A continuous vacuum band sealing machine is needed for small food packers, who close filled bags all day at a bench or at the end of a filling line. The operator lays a bag on a moving belt and holds its mouth with both hands. The machine draws out the air, adds gas if wanted, seals the mouth, cools, embosses and dates the seam, and carries the bag away.

Operators differ in height, and moist fillings must lie away from the mouth. One person must be able to roll the machine about, set it and clean it. The bands wear out and are changed by the user. Opening a guard must stop the machine, and it must not restart by itself.

The rooms are indoor, damp and often wiped down. We expect to build 800 machines a year. It is a mid-priced product: cost matters, but so do service life and spare parts.

| Target or limit | Value |
|---|---|
| Floor space at every setting, loose accessories apart | 1150 x 650 mm at most |
| Mass | 100 kg at most |
| Seam height above the floor | settable from 850 to 950 mm |
| Tilt, lockable | 12° or more |
| Bag | to 2.5 kg, 80 to 120 mm thick, mouth at mid-thickness |
| Film | to 0.08 mm a layer |
| Top speed | 10 m/min or more |
| Belt and seam speeds | within 2% |
| Seam width | 10 mm or more |
| Sealing temperature | settable to 250 °C |
| Suction at the bag's mouth, inlet closed | 0.7 bar below atmosphere |
| Gas supply | 8 mm tube, 2 bar |
| Mains | 220 V 50 Hz, 10 A, IEC 60320 cord |
| Band change | from the front, drive left in place |
| Finger guarding | ISO 13857 |

---

**What the bag asks for**

At 10 m/min the film moves 167 mm/s. A heater 120 mm long has only 0.7 s to warm it, so I heat from both sides. The bands hold the bag's mouth while the belt carries its weight. Over a sealing train about 580 mm long, a 2% speed error would already drag the bag 12 mm out of line. Belt and bands must therefore be locked together.

A bag 80 to 120 mm thick with its mouth at half height needs the belt 40 to 60 mm below the seam. The belt needs its own height setting, apart from that of the machine.

**Heavy things low, the head on two columns**

The pump weighs 9 kg. In the head it would add 88 N to everything that is lifted and tilted, so it stands in a cabinet on the base, and a 12 mm hose goes up to the head.

Each column is a 40 x 80 tube with a 35 x 75 tube sliding in it, and rises 140 mm. At full height 177 mm still overlap, so the 1 mm of play allows about 0.32° of rock before the clamp knobs are tight. Outer tubes 53 mm longer would allow only 0.25°, but catch fingers when the head is lowered. These end 25 mm below the table's tilt quadrants at the lowest setting (ISO 13854). I estimate the lifted parts at 55 kg, or 540 N. With bare clamps the operator would hold all of that when the knobs are loosened. A gas spring of 280 N in each column gives 560 N at full height and more when lowered. By that estimate the head doesn't drop, but the 20 N to spare is less than a 2.5 kg bag weighs. The lifted parts must be weighed and the springs chosen to suit; until then a hand must keep the head from dropping or rising.

**Tilting the whole table**

Tilting only the belt would twist the bag's mouth out of the seam. So one table carries belt and head, and pivots on two arms. Knobs pin it every 5° up to 15°, 134 mm from the pivot. A 240 N gas spring acts at 141 mm at full tilt: 34 N m. When the table is level, I estimate that about 30 N is left for the hand at the rear edge.

**One motor for bands and belt**

A second motor for the belt would need speed control better than 2% at every load. I use one motor and fixed ratios. The two drive wheels stand 50 mm apart, which is the pitch diameter of a 40-tooth gear of module 1.25, so equal gears mesh directly between them. Further gears, a sliding cardan shaft and a 1:1 toothed belt drive the conveyor, and the shaft follows both of the conveyor's settings.

A 50 W motor at 2300 rpm needs about 30:1. Spur gears would need at least two stages for that, whereas one worm stage does it. The bands then run at 2300 / 30 x π x 0.0497 m = 12.0 m/min. The worm's lead angle is 4.8°, so I reckon with about half efficiency: 0.2 N m x 30 x 0.5 = 3 N m, against an estimated drag of 1.5 N m.

**The seam, station by station**

Two PTFE-glass bands, 15 mm wide, carry the film between brass heating blocks, steel pinch rollers and copper cooling blocks. A knurled wheel then embosses the seam and a hot type wheel dates it. Lands and knurl are 12 mm wide.

Each heating block is 120 mm long and holds a 300 W cartridge. The pair stores about 300 J/K, so 230 K takes 300 x 230 / 600 = 115 s before losses. The upper blocks are sprung, and nuts set their gap to the film. A fan blows through six 10 mm holes in each cooling block.

The sealing train's wheels overhang a 6 mm plate toward the operator. With bearings at both ends an endless band could not be changed without taking shafts out. Here a cam lifts each upper block, the idler slides back 6 mm, and once the guide belt is off, the band comes off the front.

**Air and gas through one nozzle**

The flat nozzle has 21 mm² of free section. It swings 82° with the bag and a spring brings it back. One manifold joins it to filter, gauge, suction valve and gas valve. The pump runs on between bags, vented by a three-way valve, so a foot switch gives suction without a motor start. Releasing it can start a timed gas pulse if a sensor sees a bag.

**Guards that let a bag through**

The upper guard hinges up and the lower one lifts off. Both have magnetic switches, in series with the emergency stop. A relay holds only after the start switch has been off, so nothing restarts by itself. The slot for the bag is 4 mm, which calls for 2 mm of distance. An 8 mm slot would call for 20 mm, but the heating blocks lie 13 mm and the guide belts 6.5 mm behind the guard's face, and deeper guards would need longer bag necks. Only the outer 10 mm of the right end pieces flare, to 12 mm, since the 4 mm thick nozzle swings 8 mm into them.

The type and ink knobs stand behind the upper guard's closed wall, since openings for them would let fingers in. The pressure knobs need 42 mm openings, because the rising guard passes them.

**Making 800 a year**

- Stand and table: S235 tube and plate, sawn or laser-cut, welded and painted.
- Covers and guards: 1.2 and 1.5 mm DC01, laser-cut and bent, which needs no press tools. Rails and tray are stainless, since parts and bags slide on them and would wear paint off.
- Bearing seats: five a machine, 4000 a year, enough for die casting; their bores are machined. The gearbox is gravity cast.
- Acetal gears: seven a machine, moulded, with draft and webs. The main gear is hobbed steel, since all the torque passes its flat.
- Blocks, shafts and wheels: milled or turned from bar.

Pump, motor, gas springs, bands, belts, bearings, valves, heaters, controls and the throated bronze worm wheel are bought.

**Order of assembly**

The base gets its castors, pump and column springs, then the lift frame. Hose and pump cable are connected while the cabinet is open. Table, rails and conveyor follow. The head is built on its own: plate, shafts and gears from behind, then blocks, wheels and bands from the front. It is set on the rails, the cardan shaft is pinned, the head is screwed down, and hood and control panel close it.

**Check against the brief**

- Floor space: met, about 1011 x 560 mm with tray and conveyor out, table tilted and brake pedals to the rear.
- Mass: 85 to 89 kg by estimate; to be weighed.
- Seam height: met, 830 to 970 mm.
- Tilt: met, 15°.
- Bag: thickness met, weight not shown. The belt sets 36 to 71 mm below the seam, for bags 72 to 142 mm thick. Conveyor and tray are laid out for 3 kg, but no sum shows it yet: the tray's bending and the height clamps' grip must be worked out.
- Film: the gaps adjust to 0.08 mm a layer; seam strength to be tested.
- Speed: met by calculation, 12.0 m/min. Belt and seam speeds: just missed at the embossing wheel, by calculation and before any slip. With the 47 mm drive roller the conveyor belt runs on 49 mm, the guide belts on 48.4 and the bands on 49.65, so 1.2% slower and 1.3% faster. The rubber wheel under the embossing wheel runs on 50 mm, so 2.04% faster. A 47.2 mm roller would bring them all within 1.7%. With a 48 mm roller the guide belts would run 3.2% slower. This takes the conveyor belt to bend about its middle; if its fabric makes it bend 0.2 mm nearer the roller, with the 47 mm roller the bands run 2.2% faster and the rubber wheel 2.9%, so the speeds are to be measured before the roller's size is fixed.
- Seam width: met, 12 mm lands.
- Temperature: to be tested at 250 °C and full speed. The pinch rollers' bearings are rated for just 250 °C.
- Suction: to be tested; the circuit is laid out for 0.8 bar below atmosphere.
- Gas and mains: connections met, 8 mm push-in fitting and C14 inlet; 1400 W / 220 V = 6.4 A. Whether the closed suction valve holds 2 bar is to be tested.
- Band change: met. The idler's 6 mm gives 12 mm of slack, and the drive wheels' front rims, at 48.9 mm, are smaller than their 49.4 mm rings.
- Finger guarding: missed at the 42 mm openings for the pressure knobs and the 30 mm notch for the cardan shaft. The bag's slot meets it by calculation: at 4 mm it calls for 2 mm of distance and has 5 mm to the drive wheels' front rims. Any wider it calls for 10 mm, so the slot must be gauged on each machine. Covers must close the openings and the notch before sale. Those at the pressure knobs must be fixed to the head, clear of the rising guard and the heater leads. The one at the notch must follow the shaft over 35 mm of height and 45 mm of reach, and still let the lower guard off. Their shapes must be worked out. Whether bags thread easily through the 4 mm slot is to be tested.
- Damp and wiping down: not shown. The model has no seals at hood, panel or switches, and mechanism plate and cardan shaft are only blackened, so they can rust. Seals and finish must be chosen, then tested wet.
- Service life and spare parts: no figures yet. Wear of bands, worm wheel and motor brushes must be worked out, and a spares list drawn up.
- Rolling, setting and cleaning by one person: to be tried, with the hand force at the columns measured.
- Cost: not costed; to be worked out for 800 a year before release.

Other weak spots: with the head off, the tilt spring tips the table forward, so its knobs must stay in. Screws turned with a key must lock tilt and lift for that time, since the column springs then push the table up too. At full height the inner tubes' slots for the stop screws stand 7 mm out of the outer tubes, and can catch a fingertip when the head is lowered. Stop screws and slots must sit 10 mm lower. The date type is heated across a 0.2 mm air gap, and its estimated 115 °C is still to be tested.

**Open points**

Not yet in the model that follows:
- Holding up its release: covers for pressure knobs and cardan notch, locking screws, lower stop screws and slots, column springs to suit the weighed head, seals and finish against damp.
- To follow before the first series: drive roller's final size, 47.2 mm by calculation.

design.py (build123d, millimetres) builds the pieces and their assembly, and ends with product, the parts list, where each made piece names the folder of its shop programs. Its other words: bodies: what moves as one, the first standing still; joins: how the copies of a body hold; joints: a tree, each at 0 in the pose drawn; stops: copies that meet at the end of a range; loops: pins that close a linkage; couples: gears, screws, belts and cables; followers: pushed along until they touch; springs: their two ends; order: each copy with the way it comes from, and how far; show: about six seconds of the product at work; beside: lies by the product; carries: the load of its use; yearly: how many are made in a year; spec: the ratings, loads, sizes and flows of such a product; drives: what moves each axis; tools: tool points with their payload; harnesses: wires and cables with their ends, holds and runs, cut to length; fills: oil, gas, sand, potting or vacuum in a vessel, not drawn. Part 1 of 8:

FILE: design.py
"""Continuous vacuum band sealer on a lifting, tilting stand. Bags run from +x to -x; the operator stands at -y."""

import math

from build123d import *


def polar(r, angle, centre=(0, 0)):
    return centre[0] + r * math.cos(math.radians(angle)), centre[1] + r * math.sin(math.radians(angle))


def shifted(spots, by):
    return [(u + by[0], v + by[1]) for u, v in spots]


def corners(u, v, centre=(0, 0)):
    return [(centre[0] + a * u, centre[1] + b * v) for a in (-1, 1) for b in (-1, 1)]


def spread(count, pitch):
    return [(k - (count - 1) / 2) * pitch for k in range(count)]


SIDES = (-1, 1)  # left, right; or front, rear
UP_DOWN = (1, -1)  # above and below the seal line
SHEET = 1.5
CLEAR = {3: 3.4, 4: 4.5, 5: 5.5, 6: 6.6, 8: 9, 10: 11, 12: 13}  # clearance holes
G_8, G_4 = 9.73, 13.16  # ISO 228 G1/8 and G1/4
PITCH = {3: 0.5, 4: 0.7, 5: 0.8, 6: 1, 8: 1.25, 10: 1.5, 12: 1.75, G_8: 0.907, G_4: 1.337}
CLINCH = {3: (4.2, 6.3, 1.5), 4: (5.4, 7.9, 2), 5: (6.4, 8.7, 2), 6: (8.7, 11, 4)}  # hole, body, height
PRESS, LIGHT_PRESS = 0.02, 0.01  # a press fit's hole is this much under size: N7, or M7 for a bearing's thin ring
TIGHT, SLIP = 0.01, 0.02  # a journal is this much over size where its ring is pressed on, or under size where it slides on
WELD_VENT = 4  # lets the air out of a tube that is welded shut
LUG_T, NUT_M5, WASHER_M8, EARTH_WASHER_T = 0.8, 4.7, 1.6, 0.6  # the height of a ring terminal, an M5 nut, an M8 washer and a serrated M5 washer
NUT_M4, THIN_NUT_M4 = 3.2, 2.2
BEARINGS = {"6201": (12, 32, 10), "6001": (12, 28, 8), "6000": (10, 26, 8), "6900": (10, 22, 6), "626": (6, 19, 6)}

# Base and columns
FOOT_X, FOOT_Z, FOOT_W, FOOT_H, FOOT_L, FOOT_WALL = 312, 115, 80, 40, 419, 2.5
FOOT_NOSE, FOOT_SLOPE = 17, 40
BASE_Z = FOOT_Z + FOOT_H
CROSS_Y = 147
FLOOR_L, FLOOR_W, FLOOR_T = 528, 324, 2.5
CASTOR_Y, CASTOR_D, CASTOR_W, CASTOR_RIM, CASTOR_TRAIL, TAB_T = 180, 75, 25, 58, 30, 3
CASTOR_Z = FOOT_Z - TAB_T
CASTOR_BUSH_D, BOSS_D, BOSS_SEAT, WELD_CHAMFER = 22, 20, 13, 2
CASTORS = list(zip(corners(FOOT_X, CASTOR_Y), (92, 106, 88, 90)))  # place, and the way the wheel trails
COLUMN_X, COLUMN_W, COLUMN_D, COLUMN_WALL, COLUMN_TOP = 286, 40, 80, 2, 517
COLUMN_FACE = COLUMN_X + COLUMN_W / 2
CLAMP_Z, BOSS_H, KNOB_H = (356, 486), 6, 17
CHANNEL_SCREW_Z = 180
LIFT, LIFT_STOP_Z = 140, 380  # stop screws
INNER_W, INNER_D, INNER_WALL, INNER_Z, INNER_TOP = 35, 75, 4, 200, 606  # the wall bears the clamp screws' tips
COLUMN_CAP_T, STRUT_D, STRUT_ROD, STRUT_L, STRUT_STROKE = 6, 18, 8, 315, 270  # a gas spring in each column bears the lift
STRUT_TOP = INNER_TOP - COLUMN_CAP_T
ARM_X, ARM_T, ARM_H = COLUMN_X + INNER_W / 2, 8, 28
BEAM_W, BEAM_H, BEAM_Z = 40, 30, 589
CONDUIT, CONDUIT_Z, CONDUIT_L, LUG_Z = (115, 72), 258, 330, 578
CONDUIT_D, CONDUIT_BORE, CONDUIT_THREAD, CONDUIT_PITCH = 12, 9, 20, 1
PUMP, PUMP_FEET, MOUNT_H = (-70, -10), (70, 66), 20
PUMP_AXIS_Z, PUMP_LEAD, PUMP_FAN_LEAD = 62, (30, 72, 45), (12, 72, 70)
BASE_EARTH, PUMP_EARTH, PUMP_CLIP = (55, -110), (PUMP_FEET[0], -PUMP_FEET[1] - 15), (20, 112)

# Cabinet
CAB_X, CAB_Y, CAB_H, CAB_R, RIM_W = 330, 167, 262, 50, 24
COVER_GAP = 2
COVER_X, COVER_Y, COVER_H = CAB_X - SHEET, CAB_Y - COVER_GAP, CAB_H - COVER_GAP
END_SCREW_Y, END_SCREW_Z = 146, (24, 191)
VENT_L, VENT_W, VENT_PITCH, VENT_ROW = 58, 3.5, 86, 10
CAB_VENT_Z = 25
HOSE_HOLE, CONDUIT_HOLE, TOP_HOLE_D = (-112, 105), (120, 72), 28
CAB_FAN, CAB_FAN_SIZE = (-195, 140), (120, 38, 105)  # side, depth and hole pitch; it draws the pump's heat out through the rear cover
CAB_GRILLE_R, CAB_GRILLE_W, CAB_GRILLE_PITCH = 55, 6, 9
CAB_FAN_SCREWS = corners(CAB_FAN_SIZE[2] / 2, CAB_FAN_SIZE[2] / 2, CAB_FAN)

# Table and rails
TABLE_X, TABLE_FRONT, TABLE_REAR, TABLE_Z, TABLE_H, TABLE_T, TABLE_R = 315, -240, 190, 613, 38, 2.5, 48
PIVOT_Y, PIVOT_Z, QUADRANT_R, TILT, TILT_STEP = -82, 592, 134, 15, 5
PIVOT_SHANK, PIVOT_FLANGE = TABLE_T + 2 * (TABLE_X - TABLE_T - ARM_X - ARM_T), 1.5  # the skirt has 1 of play on either side, for welding and paint
BALANCE_X, BALANCE_FOOT, BALANCE_HEAD = 20, (25, 500), (150, 590)  # a gas spring under the table bears the tilting weight to within 9 N m
BALANCE_D, BALANCE_ROD, BALANCE_TUBE_L, BALANCE_ROD_L, BALANCE_NECK = 15, 6, 118, 92, 16
BALANCE_PIN, BALANCE_PIN_L, BALANCE_LUG_T, BALANCE_LUG_R = 8, 10, 6, 12
RAIL_X, RAIL_W, RAIL_H, RAIL_T, RAIL_FRONT, RAIL_REAR = 257, 35, 51, 2, -231, 188
RAIL_FOOT_T, RAIL_FEET_Y, RAIL_SCREW_X = 3, (-215, 150), 24
RAIL_SCREWS = [(s * RAIL_X + t * RAIL_SCREW_X, y) for s in SIDES for t in SIDES for y in RAIL_FEET_Y]
RAIL_Z = TABLE_Z + RAIL_FOOT_T
RAIL_TOP = RAIL_Z + RAIL_H
RAIL_KNOB_Y, RAIL_KNOB_DROP, RAIL_KNOB_OUT, RAIL_SLOT_W, RAIL_SLOT_END = -170, 14, 12, 10, -77
REACH, HEIGHT = (-30, 15), (-30, 5)  # the conveyor's two adjustments
TONGUE_L, TONGUE_W, TONGUE_SCREW_Y, RAIL_PLAY, BLOCK_BEVEL = 60, 14, 18, 0.2, 2
RAIL_BLOCK_X, RAIL_BLOCK_W, RAIL_BLOCK_TOP = RAIL_X + RAIL_PLAY, RAIL_W - 2 * (RAIL_T + RAIL_PLAY), -RAIL_T - RAIL_PLAY  # the knob draws it against the outer wall
BRACKET_T, BRACKET_W, BRACKET_H = 3, 32, 76
BRACKET_PLAY, TIE_PLAY = 0.4, 0.2  # outside and inside each leg, for the bends' scatter and the paint
RAIL_BLOCK_H, BRACKET_SINK = 25, 9
TABLE_HOLES = [(88, 50), (118, 78)]  # hose and pump cable

# Conveyor, from the middle of its bed
CONV_Y, BED_Z, CONV_W, CONV_H, CONV_T = -130, 787, 156, 81, 2
BRACKET_Y = CONV_Y - BRACKET_PLAY  # clamped, the front cheek, leg and tie lie together; the rear knobs draw the other cheek in
CONV_IN = CONV_W / 2 - CONV_T
BED_X, KEEL_X, CONV_END, NOSE_R = (-458, 280), (-395, 265), 390, 22
ROLLER_D, TAIL_D, ROLLER_L, AXLE_D, AXLE_HOLE = 47, 40, 146, 10, 16
ROLLER, TAIL, COUNTER = (-486, -ROLLER_D / 2), (345, -TAIL_D / 2), (-206, -25)
BELT_W, BELT_T = 140, 2
PULLEY_TEETH, PULLEY_D, PULLEY_Y, TOOTHED_W = 20, 30.7, 59.5, 9  # HTD 5M
SPACER_TUBE_D, SPACER_TUBE_WALL = 13, 1
PULLEY_GROOVE, TOOTHED_L, ROLLER_BORE, CROWN = 3.2, ROLLER_L / 2 - PULLEY_Y + TOOTHED_W / 2, 19, 0.2
PULLEY_DEPTH, PULLEY_TIP = 2.16, 0.48  # HTD 5M groove depth and tip radius
ROLLER_NECK, ROLLER_RING_W, RING_BOND = 26, 8, 0.06  # a ring bonded on beyond the teeth keeps the toothed belt on and bears the conveyor belt's edge
COUNTER_SCREWS = [polar(21, a) for a in (30, 150, 270)]
COUNTER_FLANGE = 5
TIE_Z, TIE_D, TIE_HOLE, TIE_SLOT = -64, 16, 24, 8.4
TAKE_UP, TAKE_UP_Y, TAKE_UP_LUG, TAKE_UP_L, TAKE_UP_PLAY = (-15, 0), 87, 386, 75, 0.2
LUG_L, LUG_W, LUG_H, LUG_HOLE = 6, 18, 16, 6.2
TRAY_X, TRAY_L, TRAY_W, TRAY_R, TRAY_Z, TRAY_T = 272, 218, 180, 40, 6, 1.2
TRAY_ANGLE_T = 2
TRAY_SCREWS = [(293, -5), (365, -5)]

# Head, from the seal line on the housing's front face
FACE_Y, SEAL_Z = 25, 830
HEAD_X, HEAD_D, LEDGE_Z, LEDGE_D, RIDGE_Z, SLOPE = 410, 165, 73, 25, 107, 15
HEAD_FLOOR = RAIL_TOP - SEAL_Z
DECK_Z = HEAD_FLOOR + SHEET
RIDGE_Y = LEDGE_D + (RIDGE_Z - LEDGE_Z) / math.tan(math.radians(SLOPE))
HOOD_SCREW_X, HOOD_SCREW_Y, LIP_SCREW_Z = (-270, -90, 90, 270), 14, -149
CORNER_SCREW = (-401, -153)
HEAD_SCREWS = [(s * RAIL_X, y) for s in SIDES for y in (60, 145)]
SERVICE_L, SERVICE_H, SERVICE_Z = 740, 200, -20
SERVICE_SCREWS = [(x, s * (SERVICE_H / 2 - 8)) for x in (-350, 0, 350) for s in SIDES]
EARTH_STUD, CORD_GLANDS = (372, 20), [(-398, 120), (TABLE_HOLES[1][0], TABLE_HOLES[1][1] - FACE_Y)]
DECK_HOLE = (TABLE_HOLES[0][0], TABLE_HOLES[0][1] - FACE_Y)
BREAKER, BREAKER_X, BREAKER_SCREWS = (36, 24), -341.5, [(-329, 9), (-329, 21)]
INLET = (50, -115)  # in the right end
INLET_SCREWS = [(INLET[0] + s * 20, INLET[1]) for s in SIDES]
PLATE_X, PLATE_Z, PLATE_T = (-404, 270), (-125, 67), 6
PLATE_REAR = SHEET + PLATE_T
PLATE_SCREWS = [(-376, 61), (-120, 61), (70, 61), (243, 61), (-340, -112), (-60, -112), (220, -112)]
CARDAN_HOLE, CARDAN_GUARD_D, CARDAN_GUARD_SEAT = 40, 48, 44

# Control panel, from the middle of its front edge
PANEL_X, PANEL_Y, PANEL_L, PANEL_W = 60, 35, 456, 114
PANEL_SCREWS = [(x, v) for x in (-221, 0, 221) for v in (6, PANEL_W - 6)]
STOP_BUTTON, CONTROLLER, BAG_COUNTER, GAUGE = (-181, 58), (88, 37), (88, 82), (164, 47)
GAUGE_FLANGE_D, GAUGE_FLANGE_T, GAUGE_SCREWS = 76, 2.5, [polar(33, a) for a in (90, 210, 330)]
ROCKERS, ROCKER_ON = [(-135 + 34 * k, 70) for k in range(6)], 14
ROCKER_TABS = [(-5.5, 6), (5.5, 6), (-5.5, -6), (5.5, -6)]
DIALS = [(-112 + 60.5 * k, 28) for k in range(3)]
DIAL_SWEEP, TICK_R, TICK_W, TICK_DEPTH = 300, 14, 0.3, 0.3
TICKS = [(90 + angle, 2.5 if k % 5 else 4) for k, angle in enumerate(spread(11, DIAL_SWEEP / 10))]  # angle and length
PANEL_EARTH = (-100, 95)

# Guards
GUARD_X, GUARD_D, GUARD_H, GUARD_R, GUARD_GAP, GUARD_T, CAP_W = (-386, 250), 55, 72, 30, 2, 1.2, 20
GUARD_MID = sum(GUARD_X) / 2
FLARE = [(CAP_W - 12, 0), (CAP_W - 8, 4), (CAP_W, 6), (CAP_W + 1, 6), (CAP_W + 1, 0)]  # the nozzle swings 8 into the right ends
HINGE_X, HINGE_L, KNUCKLE_R, GUARD_SWING = [GUARD_MID + 279 * k for k in (-1, 0, 1)], 40, 2.2, 150
HINGE_STUDS = [(x + s * 12, 61) for x in HINGE_X for s in SIDES]
LOCK_Y, LOCK_Z, LOCK_SCREW_X = -25, (40, -31), -372
CAP_SCREW_Y, CAP_SCREW_Z, MAGNET_SEAT = -44, (18, 33), 5.8
GUARD_TAB_Y, GUARD_TAB_Z = GUARD_T - GUARD_D, sum(CAP_SCREW_Z) / 2
GUARD_SCREWS = [(-330, -84), (-140, -84), (200, -84)]
GUARD_LIP, GUARD_FLANGE_Z, GUARD_PLAY, GUARD_LIFT = 8, -106, 0.5, 16
GUARD_PINS, GUARD_PIN, GUARD_PIN_SEAT = [(-39, -60), (-39, -52)], (4, 12), 8  # the lower guard hangs on these in its floor's forks
GUARD_VENT_X, GUARD_VENT_Z, NOTCH_X = 190, 20, -210

# Sealing train
AXIS_Z, BAND_Y, BAND_W, BAND_T, FILM_GAP = 25, -32, 15, 0.25, 0.1
WHEEL_W, WHEEL_D = 18, 2 * (AXIS_Z - BAND_T) - FILM_GAP
WHEEL_Y = BAND_Y + WHEEL_W / 2
BLOCK_Z = BAND_T + FILM_GAP / 2
IDLER_D, RING_BORE, RING_SEAT_D, RING_W = WHEEL_D - 1, 43, 44, BAND_W + 1  # the bands gape at the idlers, and lie on rubber rings at the drive wheels
RING_LIP_D, RING_LIP = 46, (WHEEL_W - RING_W) / 2  # a lip behind each ring keeps it in its groove
IDLER_X, HEAT_X, PINCH_X, COOL_X, DRIVE_X, EMBOSS_X, TYPE_X = 219, 119, 43.5, -19, -104, -168, -250
HEAT_L, COOL_L, BLOCK_W, BLOCK_H, LAND_W, BLOCK_PIN_X, BLOCK_LIFT = 120, 94, 20, 24, 12, 29, 3
HEATER_D, HEATER_Z, PROBE_X, PROBE_THREAD, LEAD_SLOT, LAND_H, LIFT_TAB_T, INSULATOR_T = 10, 9.5, 47, 4.5, 6, 1.5, 1.5, 3
BLOCK_PINS = [x + s * BLOCK_PIN_X for x in (HEAT_X, COOL_X) for s in SIDES]
HOLDER_X, HOLDER_Z, HOLDER_T, HOLDER_SCREW_X, HOLDER_SCREW_Z = (-72, 172), 36, 2.5, (-62, 50, 162), 46
PIN_HOLE, BLOCK_GROWTH = 4.2, 0.6  # the heating blocks' right pins stand in slots, since the brass grows 0.3 between the pins
BLOCK_EARTH, PLATE_EARTH = (-15, 19.5), (HEAT_X - 15, 30)  # the ends of the sprung heating block's earth lead
HOLDER_TOP, BLOCK_PIN_L = HOLDER_Z + HOLDER_T, 21.5
CAM_D, CAM_NECK, CAM_NECK_L, CAM_JOURNAL, CAM_FLAT, CAM_L, CAM_KNOB_SEAT = 6, 4, 3.5, 5.8, 25.5, 50, 7  # half a turn lifts an upper block and keeps it up
CAM_SPOTS = [(x, HOLDER_TOP + CAM_D / 2) for x in (HEAT_X, COOL_X)]
PINCH_D = 26
PINCH_ARM_L, PINCH_ARM_H, PINCH_ARM_T, PINCH_ARM_Y, PINCH_SWING = 32, 12, 17.8, -1.1, 2  # the upper roller trails on a sprung arm
PINCH_SPRING_X, PINCH_SPRING_Y, PINCH_SEAT, PINCH_COIL = PINCH_X + 10, -11, 2, (7, 0.9)
PINCH_PIVOT = (PINCH_X + PINCH_ARM_L, PINCH_D / 2 + BLOCK_Z)
WHEEL_BORE, BORE_MOUTH, TYRE_BORE, TYRE_SET, KNURLS = 16, 11, 38, 1, 100
STUD_D, STUD_FLATS, STUD_FLAT_L, STUD_THREAD, STUD_RELIEF = 9, 8, 8, 4, 1.5
STUD_FOOT = STUD_THREAD + STUD_RELIEF
GUIDE_Y, GUIDE_W, GUIDE_T, GUIDE_D = -46, 5, 1.5, 28
GUIDE_GROOVE_D = 2 * (AXIS_Z - GUIDE_T) - FILM_GAP
GUIDE_WHEELS = [*((-364, s * (GUIDE_D / 2 + GUIDE_T + FILM_GAP / 2)) for s in UP_DOWN), (-338, 34)]
GUIDE_WHEEL_Y = GUIDE_Y + WHEEL_W - 4
SLIDE_T, SLIDER_W, SLIDER_L, STEM_Y, SLIDE_WINDOW = 22, 20, 24, -14, (-15, 33)
SLIDE_SCREWS = [(-14.5, 35.5), (14.5, 35.5)]
WING_T, WING_PLAY = 4, 0.05
SLIDER_TAIL, SLIDER_TAIL_W = 38, 14  # lies on the plate, so that the overhung wheel can't cock its slider
DOWEL, TRACK_PIN_Z, TRACK_PLAY = (4, 18), 12, 0.3  # a stud rocks 0.8 degrees each way on a pin in its slider
TRACK_SCREWS = [(0, TRACK_PIN_Z + s * 5.5) for s in SIDES]  # two screws square it and lock each other
IDLER_PUSH, EMBOSS_LIFT, PILOT_L, SPRING_FLOOR = 6, 3, 13.5, 9
IDLER_COIL, EMBOSS_COIL, BLOCK_COIL, INK_COIL = (9, 1), (9, 1.2), (8, 0.6), (5.5, 0.5)  # outside and wire of the springs
INK, INK_PIVOT, INK_KNOB_X, INK_SPRING_X, INK_ARM_T = (-291, 35), (-291, 48), -257, -314, 8
INK_POSTS, INK_CARTRIDGE = [(-316.5, 27), (-316.5, 38)], (-314, 16)
BRIDGE_Z, BRIDGE_SCREWS = 58, [(-302, 62), (-270, 62)]
TYPE_HEATER_T, TYPE_GAP, TYPE_CARTRIDGE_X, TYPE_POSTS = 12, 0.2, 14.5, [(24, s * 14) for s in SIDES]  # from the type shaft
TYPE_HEATER_Y = WHEEL_Y + TYPE_GAP + TYPE_HEATER_T
TYPE_SHIM = 0.5  # under each post; chosen at assembly so that a feeler gauge finds TYPE_GAP, whatever the plate's thickness
PRINT_SQUEEZE, ECCENTRIC = 0.2, 0.8  # the type presses this deep into the backing tyre, which an eccentric sleeve raises or lowers
TYPE_AXIS, BACKING_AXIS = (TYPE_X, AXIS_Z), (TYPE_X, FILM_GAP / 2 + PRINT_SQUEEZE - AXIS_Z)
SLEEVE_SCREW, SLEEVE_NOSE, SLEEVE_FLAT_L, CIRCLIP = (TYPE_X + ECCENTRIC, BACKING_AXIS[1]), 6.5, 4, (9.6, 1.1)  # DIN 471 groove
SLEEVE_L, SLEEVE_HOLE = SHEET - WHEEL_Y + WHEEL_W + SLEEVE_NOSE, 5.1
TYPE_NECK = (10, 13.5, 11)  # diameter, start and length of the neck that keeps the wheel's heat from the bearings
PTC_D, PTC_L, INK_BLOCK_T, INK_BLOCK_Y = 8, 30, 18, BAND_Y + BLOCK_W / 2
FAN_SIZE = (80, 25, 71.5)  # side, depth and hole pitch
FAN_SCREWS = corners(FAN_SIZE[2] / 2, FAN_SIZE[2] / 2, (COOL_X, 0))
GRILLE_R, GRILLE_W, GRILLE_PITCH = 34, 8, 14

# Gears, gearbox and cardan shaft
MODULE, TEETH, IDLE_TEETH, GEAR_W, GEAR_HUB = 1.25, 40, 28, 12, 3.5
GEAR_HUB_D, CLUTCH_HUB_D, IDLE_HUB_D, KEYED_HUB_D, COLLAR_D = 16, 24, 12, 19, 16
CLUTCH_INPUT_D, CLUTCH_FLAT, CLUTCH_JOURNAL, CLUTCH_FACE, CLUTCH_D = 18, 8, 14, 18, 35  # the input hub runs free on the rotor until the coil draws it against its face
CLUTCH_BORE = CLUTCH_INPUT_D - 0.08  # the gear is pressed on the input hub, whose flat carries the torque
BACKLASH, IDLE_FLOAT = 0.08, 0.25
IDLE_JOURNAL = GEAR_W + GEAR_HUB + 2 * IDLE_FLOAT
SEAT_L, SEAT_D, SEAT_BORE, SEAT_FLANGE, SEAT_SPIGOT, SEAT_PILOT, SEAT_SCREW_X = 40, 39, 28, 6, 4, 36, 25
MOULD_DRAFT, DIE_DRAFT, CAST_DRAFT = 0.5, 1, 2
GEAR_Y = PLATE_REAR + SEAT_L + GEAR_HUB
GEAR_PLATE_Y, GEAR_PLATE_T = 75, 5
GEAR_PLATE_REAR = GEAR_PLATE_Y + GEAR_PLATE_T
SPINDLES = [(DRIVE_X, AXIS_Z), (DRIVE_X, -AXIS_Z), (EMBOSS_X, -AXIS_Z), TYPE_AXIS]


def below(gear, x, teeth):
    """The centre, at x, of a gear that meshes under another; teeth is the sum of both."""
    return x, gear[1] - math.sqrt((MODULE * teeth / 2) ** 2 - (x - gear[0]) ** 2)


def linking(gear, teeth, other, other_teeth):
    """The centre of a gear that meshes with two others, left of the way from the first to the second; the teeth are each pair's sum."""
    a, b, c = MODULE * teeth / 2, MODULE * other_teeth / 2, math.dist(gear, other)
    return polar(a, math.degrees(math.atan2(other[1] - gear[1], other[0] - gear[0]) + math.acos((a * a + c * c - b * b) / (2 * a * c))), gear)


def meshed(gear, teeth, angle, other, other_teeth):
    """The angle at which another gear's teeth stand in the gaps of this one."""
    way = math.degrees(math.atan2(other[1] - gear[1], other[0] - gear[0]))
    return (way + 180 + (180 + (way - angle) * teeth) / other_teeth) % (360 / other_teeth)


MAIN_GEAR = below(SPINDLES[1], (DRIVE_X + EMBOSS_X) / 2, 2 * TEETH)
IDLE_GEAR = below(SPINDLES[2], (EMBOSS_X + TYPE_X) / 2, TEETH + IDLE_TEETH)
OUT_GEAR = below(IDLE_GEAR, COUNTER[0], IDLE_TEETH + TEETH)
IDLE_ANGLE = meshed(OUT_GEAR, TEETH, 0, IDLE_GEAR, IDLE_TEETH)
CODER_GEAR = linking(IDLE_GEAR, 2 * IDLE_TEETH, TYPE_AXIS, IDLE_TEETH + TEETH)
RUBBER_ANGLE = meshed(IDLE_GEAR, IDLE_TEETH, IDLE_ANGLE, SPINDLES[2], TEETH)
CODER_ANGLE = meshed(IDLE_GEAR, IDLE_TEETH, IDLE_ANGLE, CODER_GEAR, IDLE_TEETH)
MAIN_ANGLE = meshed(SPINDLES[2], TEETH, RUBBER_ANGLE, MAIN_GEAR, TEETH)
LOWER_ANGLE = meshed(MAIN_GEAR, TEETH, MAIN_ANGLE, SPINDLES[1], TEETH)
UPPER_ANGLE = meshed(SPINDLES[1], TEETH, LOWER_ANGLE, SPINDLES[0], TEETH)
TYPE_ANGLE = meshed(CODER_GEAR, IDLE_TEETH, CODER_ANGLE, TYPE_AXIS, TEETH)
SHAFTS = list(zip(SPINDLES, (UPPER_ANGLE, LOWER_ANGLE, RUBBER_ANGLE, TYPE_ANGLE)))
END_D, END_FLAT, WHEEL_HUB_L, CLUTCH_L, END_WASHER_T, LOCK_WASHER_T = 10, 4, 14.5, 43, 2, 0.5
PILLARS, CLUTCH_SCREW = [(-262, -112), (-209, -6), (-136, -6), (-88, -62)], (TYPE_X, -5)
WORM_MODULE, WORM_D, WORM_TEETH, WORM_L = 1.5, 18, 30, 28
WORM_LEAD = math.pi * WORM_MODULE
WORM_Y, WORM_Z = 26, -(WORM_D + WORM_MODULE * WORM_TEETH) / 2
WORM_START = (MAIN_ANGLE - 90) * WORM_TEETH / 360 % 1 * WORM_LEAD
BOX_R, BOX_D, BOX_ROOM, BOX_WALL, BOX_FLOOR, BOX_PILOT, BOX_SPIGOT = 36, 52, 54, 5, 14, 30, 3
BOX_END, BOX_END_T, CAP_T, COVER_T, GREASE_POINT = 40, 10, 5, 4, (0, 20.5)
LANTERN_L, LANTERN_BORE, LANTERN_SLOT, MOTOR_D, MOTOR_L = 40, 22, (8, 9.3, 27), 76, 130
SEAL_D, SEAL_W = 22, 7  # DIN 3760 A 12 x 22 x 7
KEY_W, KEY_L, KEY_SEAT, KEY_WAY = 4, 12, 3.5, 7.8  # DIN 6885 A 4 x 4 x 12 on a 12 mm shaft; floors from the axis
WORM_END, WORM_FLAT, WORM_FLAT_L, WORM_PLAY = BOX_R + 18, 3.5, 13, 0.12
LANTERN_SPIGOT, KEY_HOLE = 2, 8  # the spigot centres the motor on the worm's bore
COUPLING_D, COUPLING_HUB_L, COUPLING_Z = 20, 10, BOX_R + 2.5
WORM_FLOAT = 0.2  # so that the cap doesn't squeeze the worm's bearings
WAVE_ROOM, WAVE_T = 1.5, 0.3  # a wave washer takes up the output shaft's end float, and keeps the wheel's throat on the worm
SEAL_TRACK, SEAL_LEAD, SEAL_LEAD_ANGLE = 11.94, 1.8, 20  # the front bearing slides over the seal's track without touching it
SEAL_TRACK_L = GEAR_PLATE_REAR + BOX_FLOOR - GEAR_Y - GEAR_W - GEAR_HUB - 8
BOX_SCREWS, BOX_END_SCREWS, BOX_LUG_R, CAST_FILLET = corners(25, 19), corners(14, 14), 5.5, 1.5
MOTOR_SCREWS = [polar(30, a) for a in (0, 90, 180, 270)]
FORK_D, FORK_BLOCK, FORK_GAP, FORK_EAR, FORK_R, FORK_PIN, FORK_EYE, FORK_BACK, FORK_HUB, CARDAN_BAR = 16, 8, 8.2, 3.5, 3, 3, 2.55, 11, 16, 8
CROSS_PIN_D, LOCK_PIN_D = 4.5, 2.5  # both go right through a cardan block, the thin one also through the thick one
CARDAN_SQUARE, HUB_PIN_Z = CARDAN_BAR + 0.1, 12
COUNTER_FLAT = (36, 46, 4.5)  # from, to, and height over the axis
CARDAN_HEAD = (COUNTER[0], FACE_Y + GEAR_Y - 13, SEAL_Z + OUT_GEAR[1])
CARDAN_FOOT = (COUNTER[0], CONV_Y + CONV_W / 2 + 12, BED_Z + COUNTER[1])
CARDAN_RISE = math.degrees(math.atan2(CARDAN_FOOT[2] - CARDAN_HEAD[2], CARDAN_HEAD[1] - CARDAN_FOOT[1]))
CONVEYOR_KEY, WHEEL_KEY = FACE_Y + GEAR_Y + 8 - CARDAN_HEAD[1], GEAR_PLATE_REAR + WORM_Y + 2 - GEAR_Y - GEAR_W - GEAR_HUB  # along their shafts

# Nozzle
NOZZLE_X, NOZZLE_OUT = 360, 78
NOZZLE_Y, NOZZLE_SWING, NOZZLE_SHELF, NOZZLE_T = 20, 82, -25, 3  # swung right round, it lies behind the housing's face, along which the bag's edge slides
NOZZLE_W, NOZZLE_H, NOZZLE_WALL = 11, 4, 0.8
NOZZLE_SLOT = (NOZZLE_X - NOZZLE_Y - NOZZLE_OUT, NOZZLE_X + NOZZLE_W / 2)  # its right end stops the nozzle
HUB_NOSE, HUB_BACK, HUB_TAIL, HUB_ARM, HUB_FOOT, HUB_TOP, NOZZLE_ROOT, BRAZE_GAP = -13, 9, 20, -5, -13, 14, -3, 0.1
NOZZLE_SCREWS = [(381, s * 15) for s in SIDES]
NOZZLE_ANCHOR, NOZZLE_SPRING_L, NOZZLE_SPRING_SLANT, NOZZLE_SPRING_Z = (0, 16), 58, -18, HUB_FOOT - 5
NOZZLE_ANCHORS = [NOZZLE_ANCHOR, polar(-NOZZLE_SPRING_L, NOZZLE_SPRING_SLANT, NOZZLE_ANCHOR)]
HUB_W = 16  # a pin in the bracket ends the hub's swing
NOZZLE_STOP = polar(-10.5, 90 - NOZZLE_SWING, polar(-(HUB_W + DOWEL[0]) / 2, -NOZZLE_SWING))
GUIDE_SLOT, GUIDE_SLOT_Z = (300, 398), -49
WINDOW_T, WINDOW_H, WINDOW_LAP = 1, 24, 4  # shuts the lower slot from behind
SHIELD_X, SHIELD_H, SHIELD_SLIT = (272, 394), 44, 5.5  # keeps fingers out of the nozzle's slot
EYE_X, EYE_Z, EYE_TILT, EYE_BACK, EYE_TAB_W = 332, -42.5, 40, 11, 36  # the gas sensor looks up at the bag through the lower slot
EYE_L, EYE_D, EYE_T = 31, 20, 10.8
EYE_SCREWS = [(s * 12.7, EYE_BACK + 14) for s in SIDES]

# Air unit: suction valve, manifold and gas valve in one line; the filter hangs from the manifold under the head, beside the table
AIR_Y, AIR_Z, AIR_L, AIR_W, AIR_TOP, NIPPLE_L, FITTING_L, THROTTLE_L = 120, -125, 40, 30, 20, 8, 20, 12
MANIFOLD_X, MANIFOLD_W, PORT_X, PORT_DEPTH = 334, 50, 12, 13
SUCTION_X, GAS_X = (MANIFOLD_X + s * (MANIFOLD_W / 2 + NIPPLE_L + AIR_L / 2) for s in SIDES)
MANIFOLD_PORTS, MANIFOLD_SCREWS = [(s * PORT_X, 0) for s in SIDES], [(s * 18.5, s * 18.5) for s in SIDES]  # ports for gauge and nozzle
FILTER_D, FILTER_HEAD, FILTER_L, BOWL_D, BOWL_THREAD = 38, 8, 55, 32, 7

# Switchgear
DIN_RAIL, DIN_L, MODULE_H, MODULE_ENTRY, MODULE_PITCH = (168, -75), 214, 80, 32, 5
DIN_SCREWS = [(DIN_RAIL[0] + s * (DIN_L / 2 - 10), DIN_RAIL[1]) for s in SIDES]
DEVICES = {"Holding relay": 22.5, "Temperature limiter": 22.5, "Main contactor": 22.5, "Power supply": 35, "Gas timer": 22.5}  # widths
TERMINAL_H, TERMINAL_D, TERMINAL_ENTRY, TERMINAL_PITCH, PROBE_ENTRY = 47.7, 47.5, 25, 5.2, (22.5, 68)
BAR_L, BAR_W, BAR_Z, BAR_SCREW_Y, BRIDGE_PIN = 43, 3.6, (TERMINAL_ENTRY - 4, TERMINAL_ENTRY + 4), 13, 2  # a terminal's current bar
TERMINALS = {"mains row": ["Earth", "Rail", "Neutral", "Rail", "Rail", "Neutral", "Neutral", "Earth", "Rail", "Neutral", "Earth"],  # fan 1 to 3, supply 4 to 8, pump 9 to 11
             "control row": ["Rail"] * 4}
ROWS = {row: len(kinds) * TERMINAL_PITCH for row, kinds in TERMINALS.items()}
RAIL_WIDTHS = {"left stop": TERMINAL_PITCH, "mains row": ROWS["mains row"], **DEVICES, "control row": ROWS["control row"], "right stop": TERMINAL_PITCH}  # from the left
RELAY, PEDAL_TERMINAL = (310, 40), (-300, 120)  # on the deck
HEATER_TERMINAL, HEATER_ENTRIES = (205, 30), (10, 4.5)
RELAY_SCREWS = [(RELAY[0] + s * 23.8, RELAY[1]) for s in SIDES]
RELAY_H, RELAY_ENTRY, RELAY_PITCH = 27, 19, 28
BOARD_T, BOARD_STAND, BOARDS, BOARD_SIZES = 1.6, 10, [(72, 36), (-342, -84)], [(90, 56), (110, 76)]  # speed and coder board, behind the plate
BOARD_HOLES = [corners(length / 2 - 5, width / 2 - 5) for length, width in BOARD_SIZES]
INDEX_TURN, INDEX_SCREW_X = -9, 9.5  # the index sensor stands aside for the coder gear's stud
BAG_SENSOR, INDEX_SENSOR, INDEX_D = (-209, 0), polar(41.5, INDEX_TURN - 90, TYPE_AXIS), 72
GUARD_SWITCHES = [(GUARD_X[1] + CAP_W / 2, 45), (GUARD_X[0] - CAP_W / 2, -33)]  # behind the upper right and the lower left end
BAG_SENSOR_SCREWS, INDEX_SENSOR_SCREWS = [(0, 22), (0, 32)], [polar(s * INDEX_SCREW_X, INDEX_TURN) for s in SIDES]
LEAD_X, PROBE_LEAD, LEAD_HOLE_D, SENSOR_LEAD = HEAT_X + PROBE_X, 5.5, 8, (BAG_SENSOR[0], 12)
LEAD_Z = [BLOCK_Z + HEATER_Z, BLOCK_Z + BLOCK_H + PROBE_LEAD]  # of a block's heater and thermocouple
LEAD_HOLES = [*((LEAD_X, -z) for z in LEAD_Z), (-230, 53), INK_CARTRIDGE]
HEATER_GLAND, PROBE_GLAND = ((LEAD_X, z + BLOCK_LIFT / 2) for z in LEAD_Z)  # these grip the leads that move with the upper block
HEATER_GLAND_D, PROBE_GLAND_D, LEAD_GLAND_H, LEAD_GLAND_THREAD = 10, 6, 12, 5
POST_H, TIE_MOUNT_H, LOOM_Z, SUPPLY_Y, PEDAL_Y = 30, 5, 2, 80, 125
PLATE_POSTS = [(117, LOOM_Z), (213, LOOM_Z), (145, 56), (-15, 56), (-215, 56), (-290, -20)]
GEAR_POSTS = [(-105, -10), (-185, -10), (-262, -45)]
DECK_TIES = [*((x, SUPPLY_Y) for x in (290, 170, -40, -170, -300)), (160, 55), *((x, PEDAL_Y) for x in (60, -70, -210))]
FRONT_TIE, RELAY_TIE, PLATE_TIES, END_TIES = (286, -60), (225, 100), [(-294, 2), (-294, 30)], [(100, -85), (95, 20)]

# Places of the modules
BASE = Pos(0, 0, BASE_Z)
CONVEYOR = Pos(0, CONV_Y, BED_Z)
HEAD = Pos(0, FACE_Y, SEAL_Z)
SLOPE_FACE = Pos(PANEL_X, PANEL_Y, LEDGE_Z + (PANEL_Y - LEDGE_D) * math.tan(math.radians(SLOPE))) * Rot(SLOPE, 0, 0)
PANEL = HEAD * SLOPE_FACE * Pos(0, 0, SHEET)
GEARBOX = HEAD * Pos(MAIN_GEAR[0], GEAR_PLATE_REAR, MAIN_GEAR[1])
WORM = GEARBOX * Pos(0, WORM_Y, WORM_Z) * Rot(0, 90, 0) * Rot(0, 0, 180)
NOZZLE = HEAD * Pos(NOZZLE_X, NOZZLE_Y, 0)
NOZZLE_SPRING = NOZZLE * Pos(*NOZZLE_ANCHORS[1], NOZZLE_SPRING_Z) * Rot(0, 0, NOZZLE_SPRING_SLANT)
EYE_TAB = Pos(EYE_X, SHEET, EYE_Z) * Rot(-EYE_TILT, 0, 0)
EYE = HEAD * EYE_TAB
PEDAL, PEDAL_W, PEDAL_PIVOT = Pos(-540, -30, 0) * Rot(0, 0, 17), 74, (16, 11)
FLIP = Rot(180, 0, 0)
ALONG_X = {s: Rot(0, s * 90, 0) for s in SIDES}  # a piece's z points left or right
ALONG_Y = {s: Rot(-s * 90, 0, 0) for s in SIDES}  # to the front or rear
FACING = {-1: Rot(0, 0, 180), 1: Rot(0, 0, 0)}  # a piece's x points left or right


def forward(spot, y, angle=0, module=HEAD):
    """A place at (x, z) and y whose z points to the operator."""
    return module * Pos(spot[0], y, spot[1]) * ALONG_Y[-1] * Rot(0, 0, angle)


def backward(spot, y, angle=0, module=HEAD):
    return forward(spot, y, angle, module) * FLIP


def outward(spot, s, y):
    """A place on the conveyor's front or rear side whose z points away from its middle."""
    return CONVEYOR * Pos(spot[0], s * y, spot[1]) * ALONG_Y[s]


def sideways(s, x, y, z):
    return Pos(s * x, y, z) * ALONG_X[s]


def on_panel(spot, z=0):
    return PANEL * Pos(*spot, z)


SLIDES = [*(forward((IDLER_X, s * AXIS_Z), SHEET, 90) for s in UP_DOWN), forward((EMBOSS_X, AXIS_Z), SHEET)]
SPRING_SEATS = [at * Pos(0, SPRING_FLOOR, SHEET - STEM_Y) * ALONG_Y[1] for at in SLIDES]
PINCHES = [(PINCH_X, s * (PINCH_D / 2 + BLOCK_Z)) for s in UP_DOWN]
STUD_SEATS = PILLARS + [PINCH_PIVOT, PINCHES[1]] + GUIDE_WHEELS + [INK_PIVOT]
PINCH_ARM = forward(PINCH_PIVOT, PINCH_ARM_Y)
PINCH_SPRING_Z = PINCH_PIVOT[1] + PINCH_ARM_H / 2 - PINCH_SEAT
PINCH_SPRING, PINCH_SPRING_L = HEAD * Pos(PINCH_SPRING_X, PINCH_SPRING_Y, PINCH_SPRING_Z), HOLDER_Z - PINCH_SPRING_Z
LIFTING_CAMS = [forward(at, SHEET) for at in CAM_SPOTS]
FREE_WHEELS = [*(forward(at, WHEEL_Y) for at in [(IDLER_X, AXIS_Z), (IDLER_X, -AXIS_Z), (EMBOSS_X, AXIS_Z), *PINCHES]), *(forward(at, GUIDE_WHEEL_Y) for at in GUIDE_WHEELS)]
SEATS = [*(backward(at, PLATE_REAR) for at in SPINDLES), backward(OUT_GEAR, GEAR_PLATE_REAR, 90)]
CROSSES = [Pos(at) * Rot(90 - CARDAN_RISE, 0, 0) for at in (CARDAN_HEAD, CARDAN_FOOT)]
FORKS = [CROSSES[1] * FLIP * Rot(0, 0, 90), Pos(CARDAN_FOOT) * ALONG_Y[-1]]  # on the cardan bar and the countershaft
CLAMP_KNOBS = [*(sideways(s, ARM_X + 10, 0, z) for s in SIDES for z in CLAMP_Z), *(sideways(s, TABLE_X, PIVOT_Y + QUADRANT_R, PIVOT_Z) for s in SIDES)]
REACH_CLAMPS = [sideways(s, RAIL_X + RAIL_W / 2, RAIL_KNOB_Y, RAIL_TOP - RAIL_KNOB_DROP) for s in SIDES]
BALANCE_LEAN = math.degrees(math.atan2(BALANCE_HEAD[0] - BALANCE_FOOT[0], BALANCE_HEAD[1] - BALANCE_FOOT[1]))
BALANCE_EYES = [Pos(BALANCE_X, *at) * Rot(turned - BALANCE_LEAN, 0, 0) for at, turned in ((BALANCE_FOOT, 0), (BALANCE_HEAD, 180))]
BALANCE_PINS = [at * sideways(-1, -BALANCE_PIN_L / 2, 0, 0) for at in BALANCE_EYES]
HEIGHT_CLAMPS = [outward((s * RAIL_X, TIE_Z), t, CONV_W / 2) for t in SIDES for s in SIDES]
CONVEYOR_KNOBS = [at * Pos(0, 0, RAIL_KNOB_OUT) for at in REACH_CLAMPS] + [at * Pos(0, 0, WASHER_M8) for at in HEIGHT_CLAMPS]
TOP_KNOBS = [HEAD * Pos(INK_KNOB_X, STEM_Y, INK_PIVOT[1] + 4 + 35), SPRING_SEATS[2] * Pos(0, 0, EMBOSS_LIFT + PILOT_L + 2.5 + 35)]
LOCK_KNOBS = [HEAD * sideways(-1, CAP_W - GUARD_X[0], LOCK_Y, z) for z in LOCK_Z]
TAKE_UP_KNOBS = [CONVEYOR * sideways(1, TAKE_UP_LUG, s * TAKE_UP_Y, TAIL[1]) for s in SIDES]
CASTOR_FORKS = [Pos(*at, CASTOR_Z) * Rot(0, 0, way) for at, way in CASTORS]
CASTOR_WHEELS = [at * Pos(CASTOR_TRAIL, 0, CASTOR_D / 2 - CASTOR_Z) * ALONG_Y[1] for at in CASTOR_FORKS]
HEAT_BLOCKS, COOL_BLOCKS = ([HEAD * Pos(x, BAND_Y, 0) * Rot(angle, 0, 0) * Pos(0, 0, BLOCK_Z) for angle in (0, 180)] for x in (HEAT_X, COOL_X))
UPPER_PINS, LOWER_PINS = ([at * Pos(s * BLOCK_PIN_X, 0, BLOCK_H) for at in pair for s in SIDES] for pair in zip(HEAT_BLOCKS, COOL_BLOCKS))
BLOCK_EARTHS = [backward(BLOCK_EARTH, BLOCK_W / 2, module=HEAT_BLOCKS[0]), forward(PLATE_EARTH, SHEET)]
PIN_ROOM = HOLDER_Z - BLOCK_Z - BLOCK_H
BLOCK_SPRINGS, BLOCK_SPRING_L = [at * Pos(0, 0, INSULATOR_T) for at in UPPER_PINS], PIN_ROOM - INSULATOR_T
SHAFT_ENDS = [*(backward(at, GEAR_Y + GEAR_W) for at in SPINDLES[:3]), backward(TYPE_AXIS, PLATE_REAR + SEAT_L + CLUTCH_L + SHEET), backward(OUT_GEAR, GEAR_PLATE_REAR + SEAT_L),
              forward(MAIN_GEAR, GEAR_Y), *(forward(at, WHEEL_Y - WHEEL_HUB_L) for at in SPINDLES[:3])]
SEAT_BEARINGS = [at * Pos(0, 0, z) for at in SEATS for z in (-SEAT_SPIGOT, SEAT_L - 10)]
WHEEL_BEARINGS = [at * Pos(0, 0, z) for at in FREE_WHEELS for z in (0, WHEEL_W - BEARINGS["626"][2])]
CONVEYOR_BEARINGS = [outward(at, s, y) for at, y in ((ROLLER, ROLLER_L / 2 - 6), (TAIL, ROLLER_L / 2 - 6), (COUNTER, CONV_IN - 8)) for s in SIDES]
WORM_BEARINGS = [WORM * Pos(0, 0, z) for z in (-BOX_R, BOX_R - LANTERN_SPIGOT - 8)]
COUPLING_HUBS = [WORM * Pos(0, 0, COUPLING_Z), WORM * Pos(0, 0, COUPLING_Z + 3 * COUPLING_HUB_L) * FLIP]
OUTPUT_BEARINGS = [backward((0, 0), y, module=GEARBOX) for y in (BOX_FLOOR - 8, BOX_D - BOX_FLOOR)]
MOTOR = WORM * Pos(0, 0, BOX_R + LANTERN_L)
PULLEY = backward(COUNTER, PULLEY_Y, module=CONVEYOR)
TYPE_WHEEL = forward(TYPE_AXIS, WHEEL_Y, TYPE_ANGLE)
INK_ARM = forward(INK_PIVOT, STEM_Y + INK_ARM_T / 2)
INK_ROLLER = forward(INK, BAND_Y + 8)
BACKING_WHEEL = forward(BACKING_AXIS, WHEEL_Y)
BACKING_BEARINGS = [BACKING_WHEEL * Pos(0, 0, z) for z in (0, WHEEL_W - BEARINGS["6900"][2])]
INK_SPRING, INK_SPRING_L = HEAD * Pos(INK_SPRING_X, STEM_Y, INK_PIVOT[1] + 2), BRIDGE_Z + 3 - INK_PIVOT[1]
FAN, CABINET_FAN = backward((COOL_X, 0), PLATE_REAR), forward(CAB_FAN, COVER_Y - SHEET, module=BASE)
HINGES = [HEAD * Pos(x, -KNUCKLE_R, GUARD_H) for x in HINGE_X]
BREAKER_RAIL = HEAD * Pos(BREAKER_X, *BREAKER) * ALONG_X[-1] * Rot(0, 0, -90)
BREAKER_LEVER = BREAKER_RAIL * Pos(0, -8, 73)
PUMP_BASE = BASE * Pos(*PUMP, FLOOR_T + MOUNT_H)
PUMP_PORTS = [PUMP_BASE * sideways(1, 122, s * 18, 165) for s in SIDES]
SUCTION_VALVE, MANIFOLD, GAS_VALVE = (HEAD * Pos(x, AIR_Y, AIR_Z) for x in (SUCTION_X, MANIFOLD_X, GAS_X))
FILTER = HEAD * Pos(MANIFOLD_X, AIR_Y, DECK_Z)
TIE_POSTS = [*(backward(at, PLATE_REAR) for at in PLATE_POSTS), *(backward(at, GEAR_PLATE_REAR) for at in GEAR_POSTS)]
TIE_MOUNTS = [*(HEAD * Pos(*at, DECK_Z) for at in DECK_TIES), backward(FRONT_TIE, SHEET, 90), backward(PLATE_TIES[0], PLATE_REAR), backward(PLATE_TIES[1], PLATE_REAR, 90),
              *(HEAD * sideways(1, SHEET - HEAD_X, *at) for at in END_TIES), HEAD * Pos(*RELAY_TIE, DECK_Z)]
GLANDS, HOSE_GLAND = [HEAD * Pos(*at, DECK_Z) for at in CORD_GLANDS], HEAD * Pos(*DECK_HOLE, HEAD_FLOOR) * FLIP
PEDAL_STRIP, HEATER_STRIP = HEAD * Pos(*PEDAL_TERMINAL, DECK_Z), backward(HEATER_TERMINAL, PLATE_REAR)
HEATER_RELAY, MAINS_INLET, PANEL_STUD = HEAD * Pos(*RELAY, DECK_Z), HEAD * sideways(1, HEAD_X, *INLET), on_panel(PANEL_EARTH, -SHEET) * FLIP
STOP_CONTACTS = on_panel(STOP_BUTTON) * Rot(0, 0, 90)
DIAL_KNOBS = [on_panel(at) * Rot(0, 0, DIAL_SWEEP / 2) for at in DIALS]
EARTH_SEATS = [HEAD * Pos(*EARTH_STUD, DECK_Z), BASE * Pos(*BASE_EARTH, FLOOR_T)]
EARTH_BACKS = [at * Pos(0, 0, -t) * FLIP for at, t in zip(EARTH_SEATS, (SHEET, FLOOR_T))]

EARTH_POSTS = [at * Pos(0, 0, EARTH_WASHER_T) for at in EARTH_SEATS]
SUCTION_PORTS = [PUMP_PORTS[1], SUCTION_VALVE * sideways(-1, AIR_L / 2, 0, 0)]
HOSE_PORTS = [*(MANIFOLD * Pos(*at, AIR_TOP) for at in MANIFOLD_PORTS), NOZZLE * Pos(0, 0, HUB_TOP)]
GAS_PORT, GAUGE_PORT = GAS_VALVE * sideways(1, AIR_L / 2, 0, 0), on_panel(GAUGE, -42) * FLIP
BOARD_PLACES = [backward(at, PLATE_REAR + BOARD_STAND) for at in BOARDS]
BOARD_SCREWS = [at * Pos(*hole) for at, holes in zip(BOARD_PLACES, BOARD_HOLES) for hole in holes]
TYPE_HEATER = forward(TYPE_AXIS, TYPE_HEATER_Y)
CODER_HEATERS = [forward(INK_CARTRIDGE, INK_BLOCK_Y - INK_BLOCK_T + PTC_L), TYPE_HEATER * Pos(TYPE_CARTRIDGE_X, PTC_L - 19, TYPE_HEATER_T / 2) * ALONG_Y[-1]]
INDEX_DISC = backward(TYPE_AXIS, PLATE_REAR + SEAT_L + CLUTCH_L, TYPE_ANGLE)
DEVICE_RAIL = backward(DIN_RAIL, PLATE_REAR)
ON_RAIL = {name: DEVICE_RAIL * Pos(sum(list(RAIL_WIDTHS.values())[:k]) + (w - sum(RAIL_WIDTHS.values())) / 2, 0) for k, (name, w) in enumerate(RAIL_WIDTHS.items())}
TERMINAL_KINDS = [kind for kinds in TERMINALS.values() for kind in kinds]
TERMINAL_CLAMPS = [ON_RAIL[row] * Pos(x, 0) for row, kinds in TERMINALS.items() for x in spread(len(kinds), TERMINAL_PITCH)]
TERMINAL_PLACES = {kind: [at for at, name in zip(TERMINAL_CLAMPS, TERMINAL_KINDS) if name == kind] for kind in TERMINAL_KINDS}
TERMINAL_BRIDGES = [TERMINAL_PLACES[kind][1] * Pos(TERMINAL_PITCH / 2, 0, TERMINAL_D) for kind in ("Rail", "Neutral")]


# Sketch planes and features


def front(y):
    """Sketches in x and z, seen by the operator."""
    return Plane.XZ.offset(-y)


def side(x):
    """Sketches in y and z, seen from the right."""
    return Plane.YZ.offset(x)


def level(z):
    return Plane.XY.offset(z)


def outline(plane, points):
    """A closed outline through (u, v), or (u, v, corner radius)."""
    with BuildSketch(plane) as sketch:
        Polygon(*[p[:2] for p in points], align=None)
        for p in points:
            if len(p) > 2:
                fillet(sketch.vertices().sort_by_distance((*p[:2], 0))[0], p[2])
    return sketch.sketch


def window(plane, u0, u1, v0, v1, r=0):
    return outline(plane, [(u, v, r) if r else (u, v) for u, v in ((u0, v0), (u1, v0), (u1, v1), (u0, v1))])


def folded(plane, t, points):
    """The section of a bent sheet that lies to the left of the points; a third number is an inside radius other than t."""
    ways = [math.atan2(b[1] - a[1], b[0] - a[0]) for a, b in zip(points, points[1:])]
    near, far = [], []
    for p, before, after in zip(points, [ways[0], *ways], [*ways, ways[-1]]):
        bend = (after - before + math.pi) % math.tau - math.pi
        across = polar(t / math.cos(bend / 2), math.degrees(before + bend / 2) + 90, p)
        r = p[2] if len(p) > 2 else t
        near.append((*p[:2], r + t * (bend > 0)) if bend else p[:2])
        far.append((*across, r + t * (bend < 0)) if bend else across)
    return outline(plane, near + far[::-1])


def wrap(plane, wheels, more=0):
    """The outline of a taut band round wheels (centre, radius), listed anticlockwise."""
    pairs = list(zip(wheels, wheels[1:] + wheels[:1]))
    leaves = [math.degrees(math.atan2(b[1] - a[1], b[0] - a[0]) - math.acos((ra - rb) / math.dist(a, b))) for (a, ra), (b, rb) in pairs]
    with BuildSketch(plane) as sketch:
        with BuildLine():
            for ((a, ra), (b, rb)), on, off in zip(pairs, leaves[-1:] + leaves, leaves):
                ThreePointArc(*(polar(ra + more, angle, a) for angle in (on, on + (off - on) % 360 / 2, off)))
                Line(polar(ra + more, off, a), polar(rb + more, off, b))
        make_face()
    return sketch.sketch


def circles(plane, spots, d):
    with BuildSketch(plane) as sketch:
        with Locations(*spots):
            Circle(d / 2)
    return sketch.sketch


def hexagon(z, flats):
    with BuildSketch(level(z)) as sketch:
        RegularPolygon(flats / 2, 6, major_radius=False)
    return sketch.sketch


def gear_outline(z, module, teeth, backlash=0.12, less=0, round_roots=False):
    """20 degree involute teeth, the first on the x axis; less is taken off all round."""
    pitch, angle = module * teeth / 2, math.radians(20)
    radii, backlash = (pitch - (0.9 if round_roots else 1.25) * module - less, pitch, pitch + module - less), backlash + 2 * less / math.cos(angle)
    rolls = [math.acos(min(pitch * math.cos(angle) / r, 1)) for r in radii]
    halves = [math.degrees((math.pi * module / 2 - backlash) / (2 * pitch) + math.tan(angle) - angle - math.tan(a) + a) for a in rolls]
    flanks = [Edge.make_three_point_arc(*[polar(r, 360 * k / teeth + s * h) for r, h in zip(radii, halves)][::-s]) for k in range(teeth) for s in SIDES]
    tips = [Edge.make_line(a @ 1, b @ 0) for a, b in zip(flanks[::2], flanks[1::2])]
    roots = [Edge.make_tangent_arc(a @ 1, a % 1, b @ 0) if round_roots else Edge.make_line(a @ 1, b @ 0) for a, b in zip(flanks[1::2], flanks[2::2] + flanks[:1])]
    return level(z) * Face(Wire([edge for tooth in zip(flanks[::2], tips, flanks[1::2], roots) for edge in tooth]))


def cut(sketch, depth):
    """Cuts into the face that the sketch lies on."""
    extrude(sketch, amount=-depth, mode=Mode.SUBTRACT)


def drill(plane, spots, d, depth):
    cut(circles(plane, spots, d), depth)


def slots(plane, spans, width, depth):
    """Round-ended slots, each between two centres."""
    with BuildSketch(plane) as sketch:
        for a, b in spans:
            SlotCenterPoint(((a[0] + b[0]) / 2, (a[1] + b[1]) / 2), b, width)
    cut(sketch.sketch, depth)


def vents(plane, dashes, dots, depth):
    """The dash and dot pattern of the guards and covers: dashes (from, to, height), dots (x, height)."""
    slots(plane, [((a + VENT_W / 2, z), (b - VENT_W / 2, z)) for a, b, z in dashes], VENT_W, depth)
    drill(plane, dots, VENT_W, depth)


def dash_row(x, z, numbers):
    return [(x - k * VENT_PITCH - VENT_L / 2, x - k * VENT_PITCH + VENT_L / 2, z) for k in numbers]


def dot_row(x, z, numbers):
    return [(x - (k + 0.5) * VENT_PITCH, z) for k in numbers]


def turn(z, *steps, lead=0, mode=Mode.ADD):
    """Revolves (diameter, length) steps upward from z, with a lead-in chamfer at both ends."""
    points = [(0, z)]
    for d, length in steps:
        points += [(d / 2, z), (d / 2, z + length)][points[-1] == (d / 2, z):]
        z += length
    if lead:
        (r0, z0), (r1, z1) = points[1], points[-1]
        points = [points[0], (r0 - lead, z0), (r0, z0 + lead), *points[2:-1], (r1, z1 - lead), (r1 - lead, z1)]
    revolve(outline(Plane.XZ, [*points, (0, z)]), Axis.Z, mode=mode)


def bore(z, *steps):
    turn(z, *steps, mode=Mode.SUBTRACT)


def flat(z0, z1, x=END_FLAT):
    cut(window(level(z1), x, x + 5, -8, 8), z1 - z0)
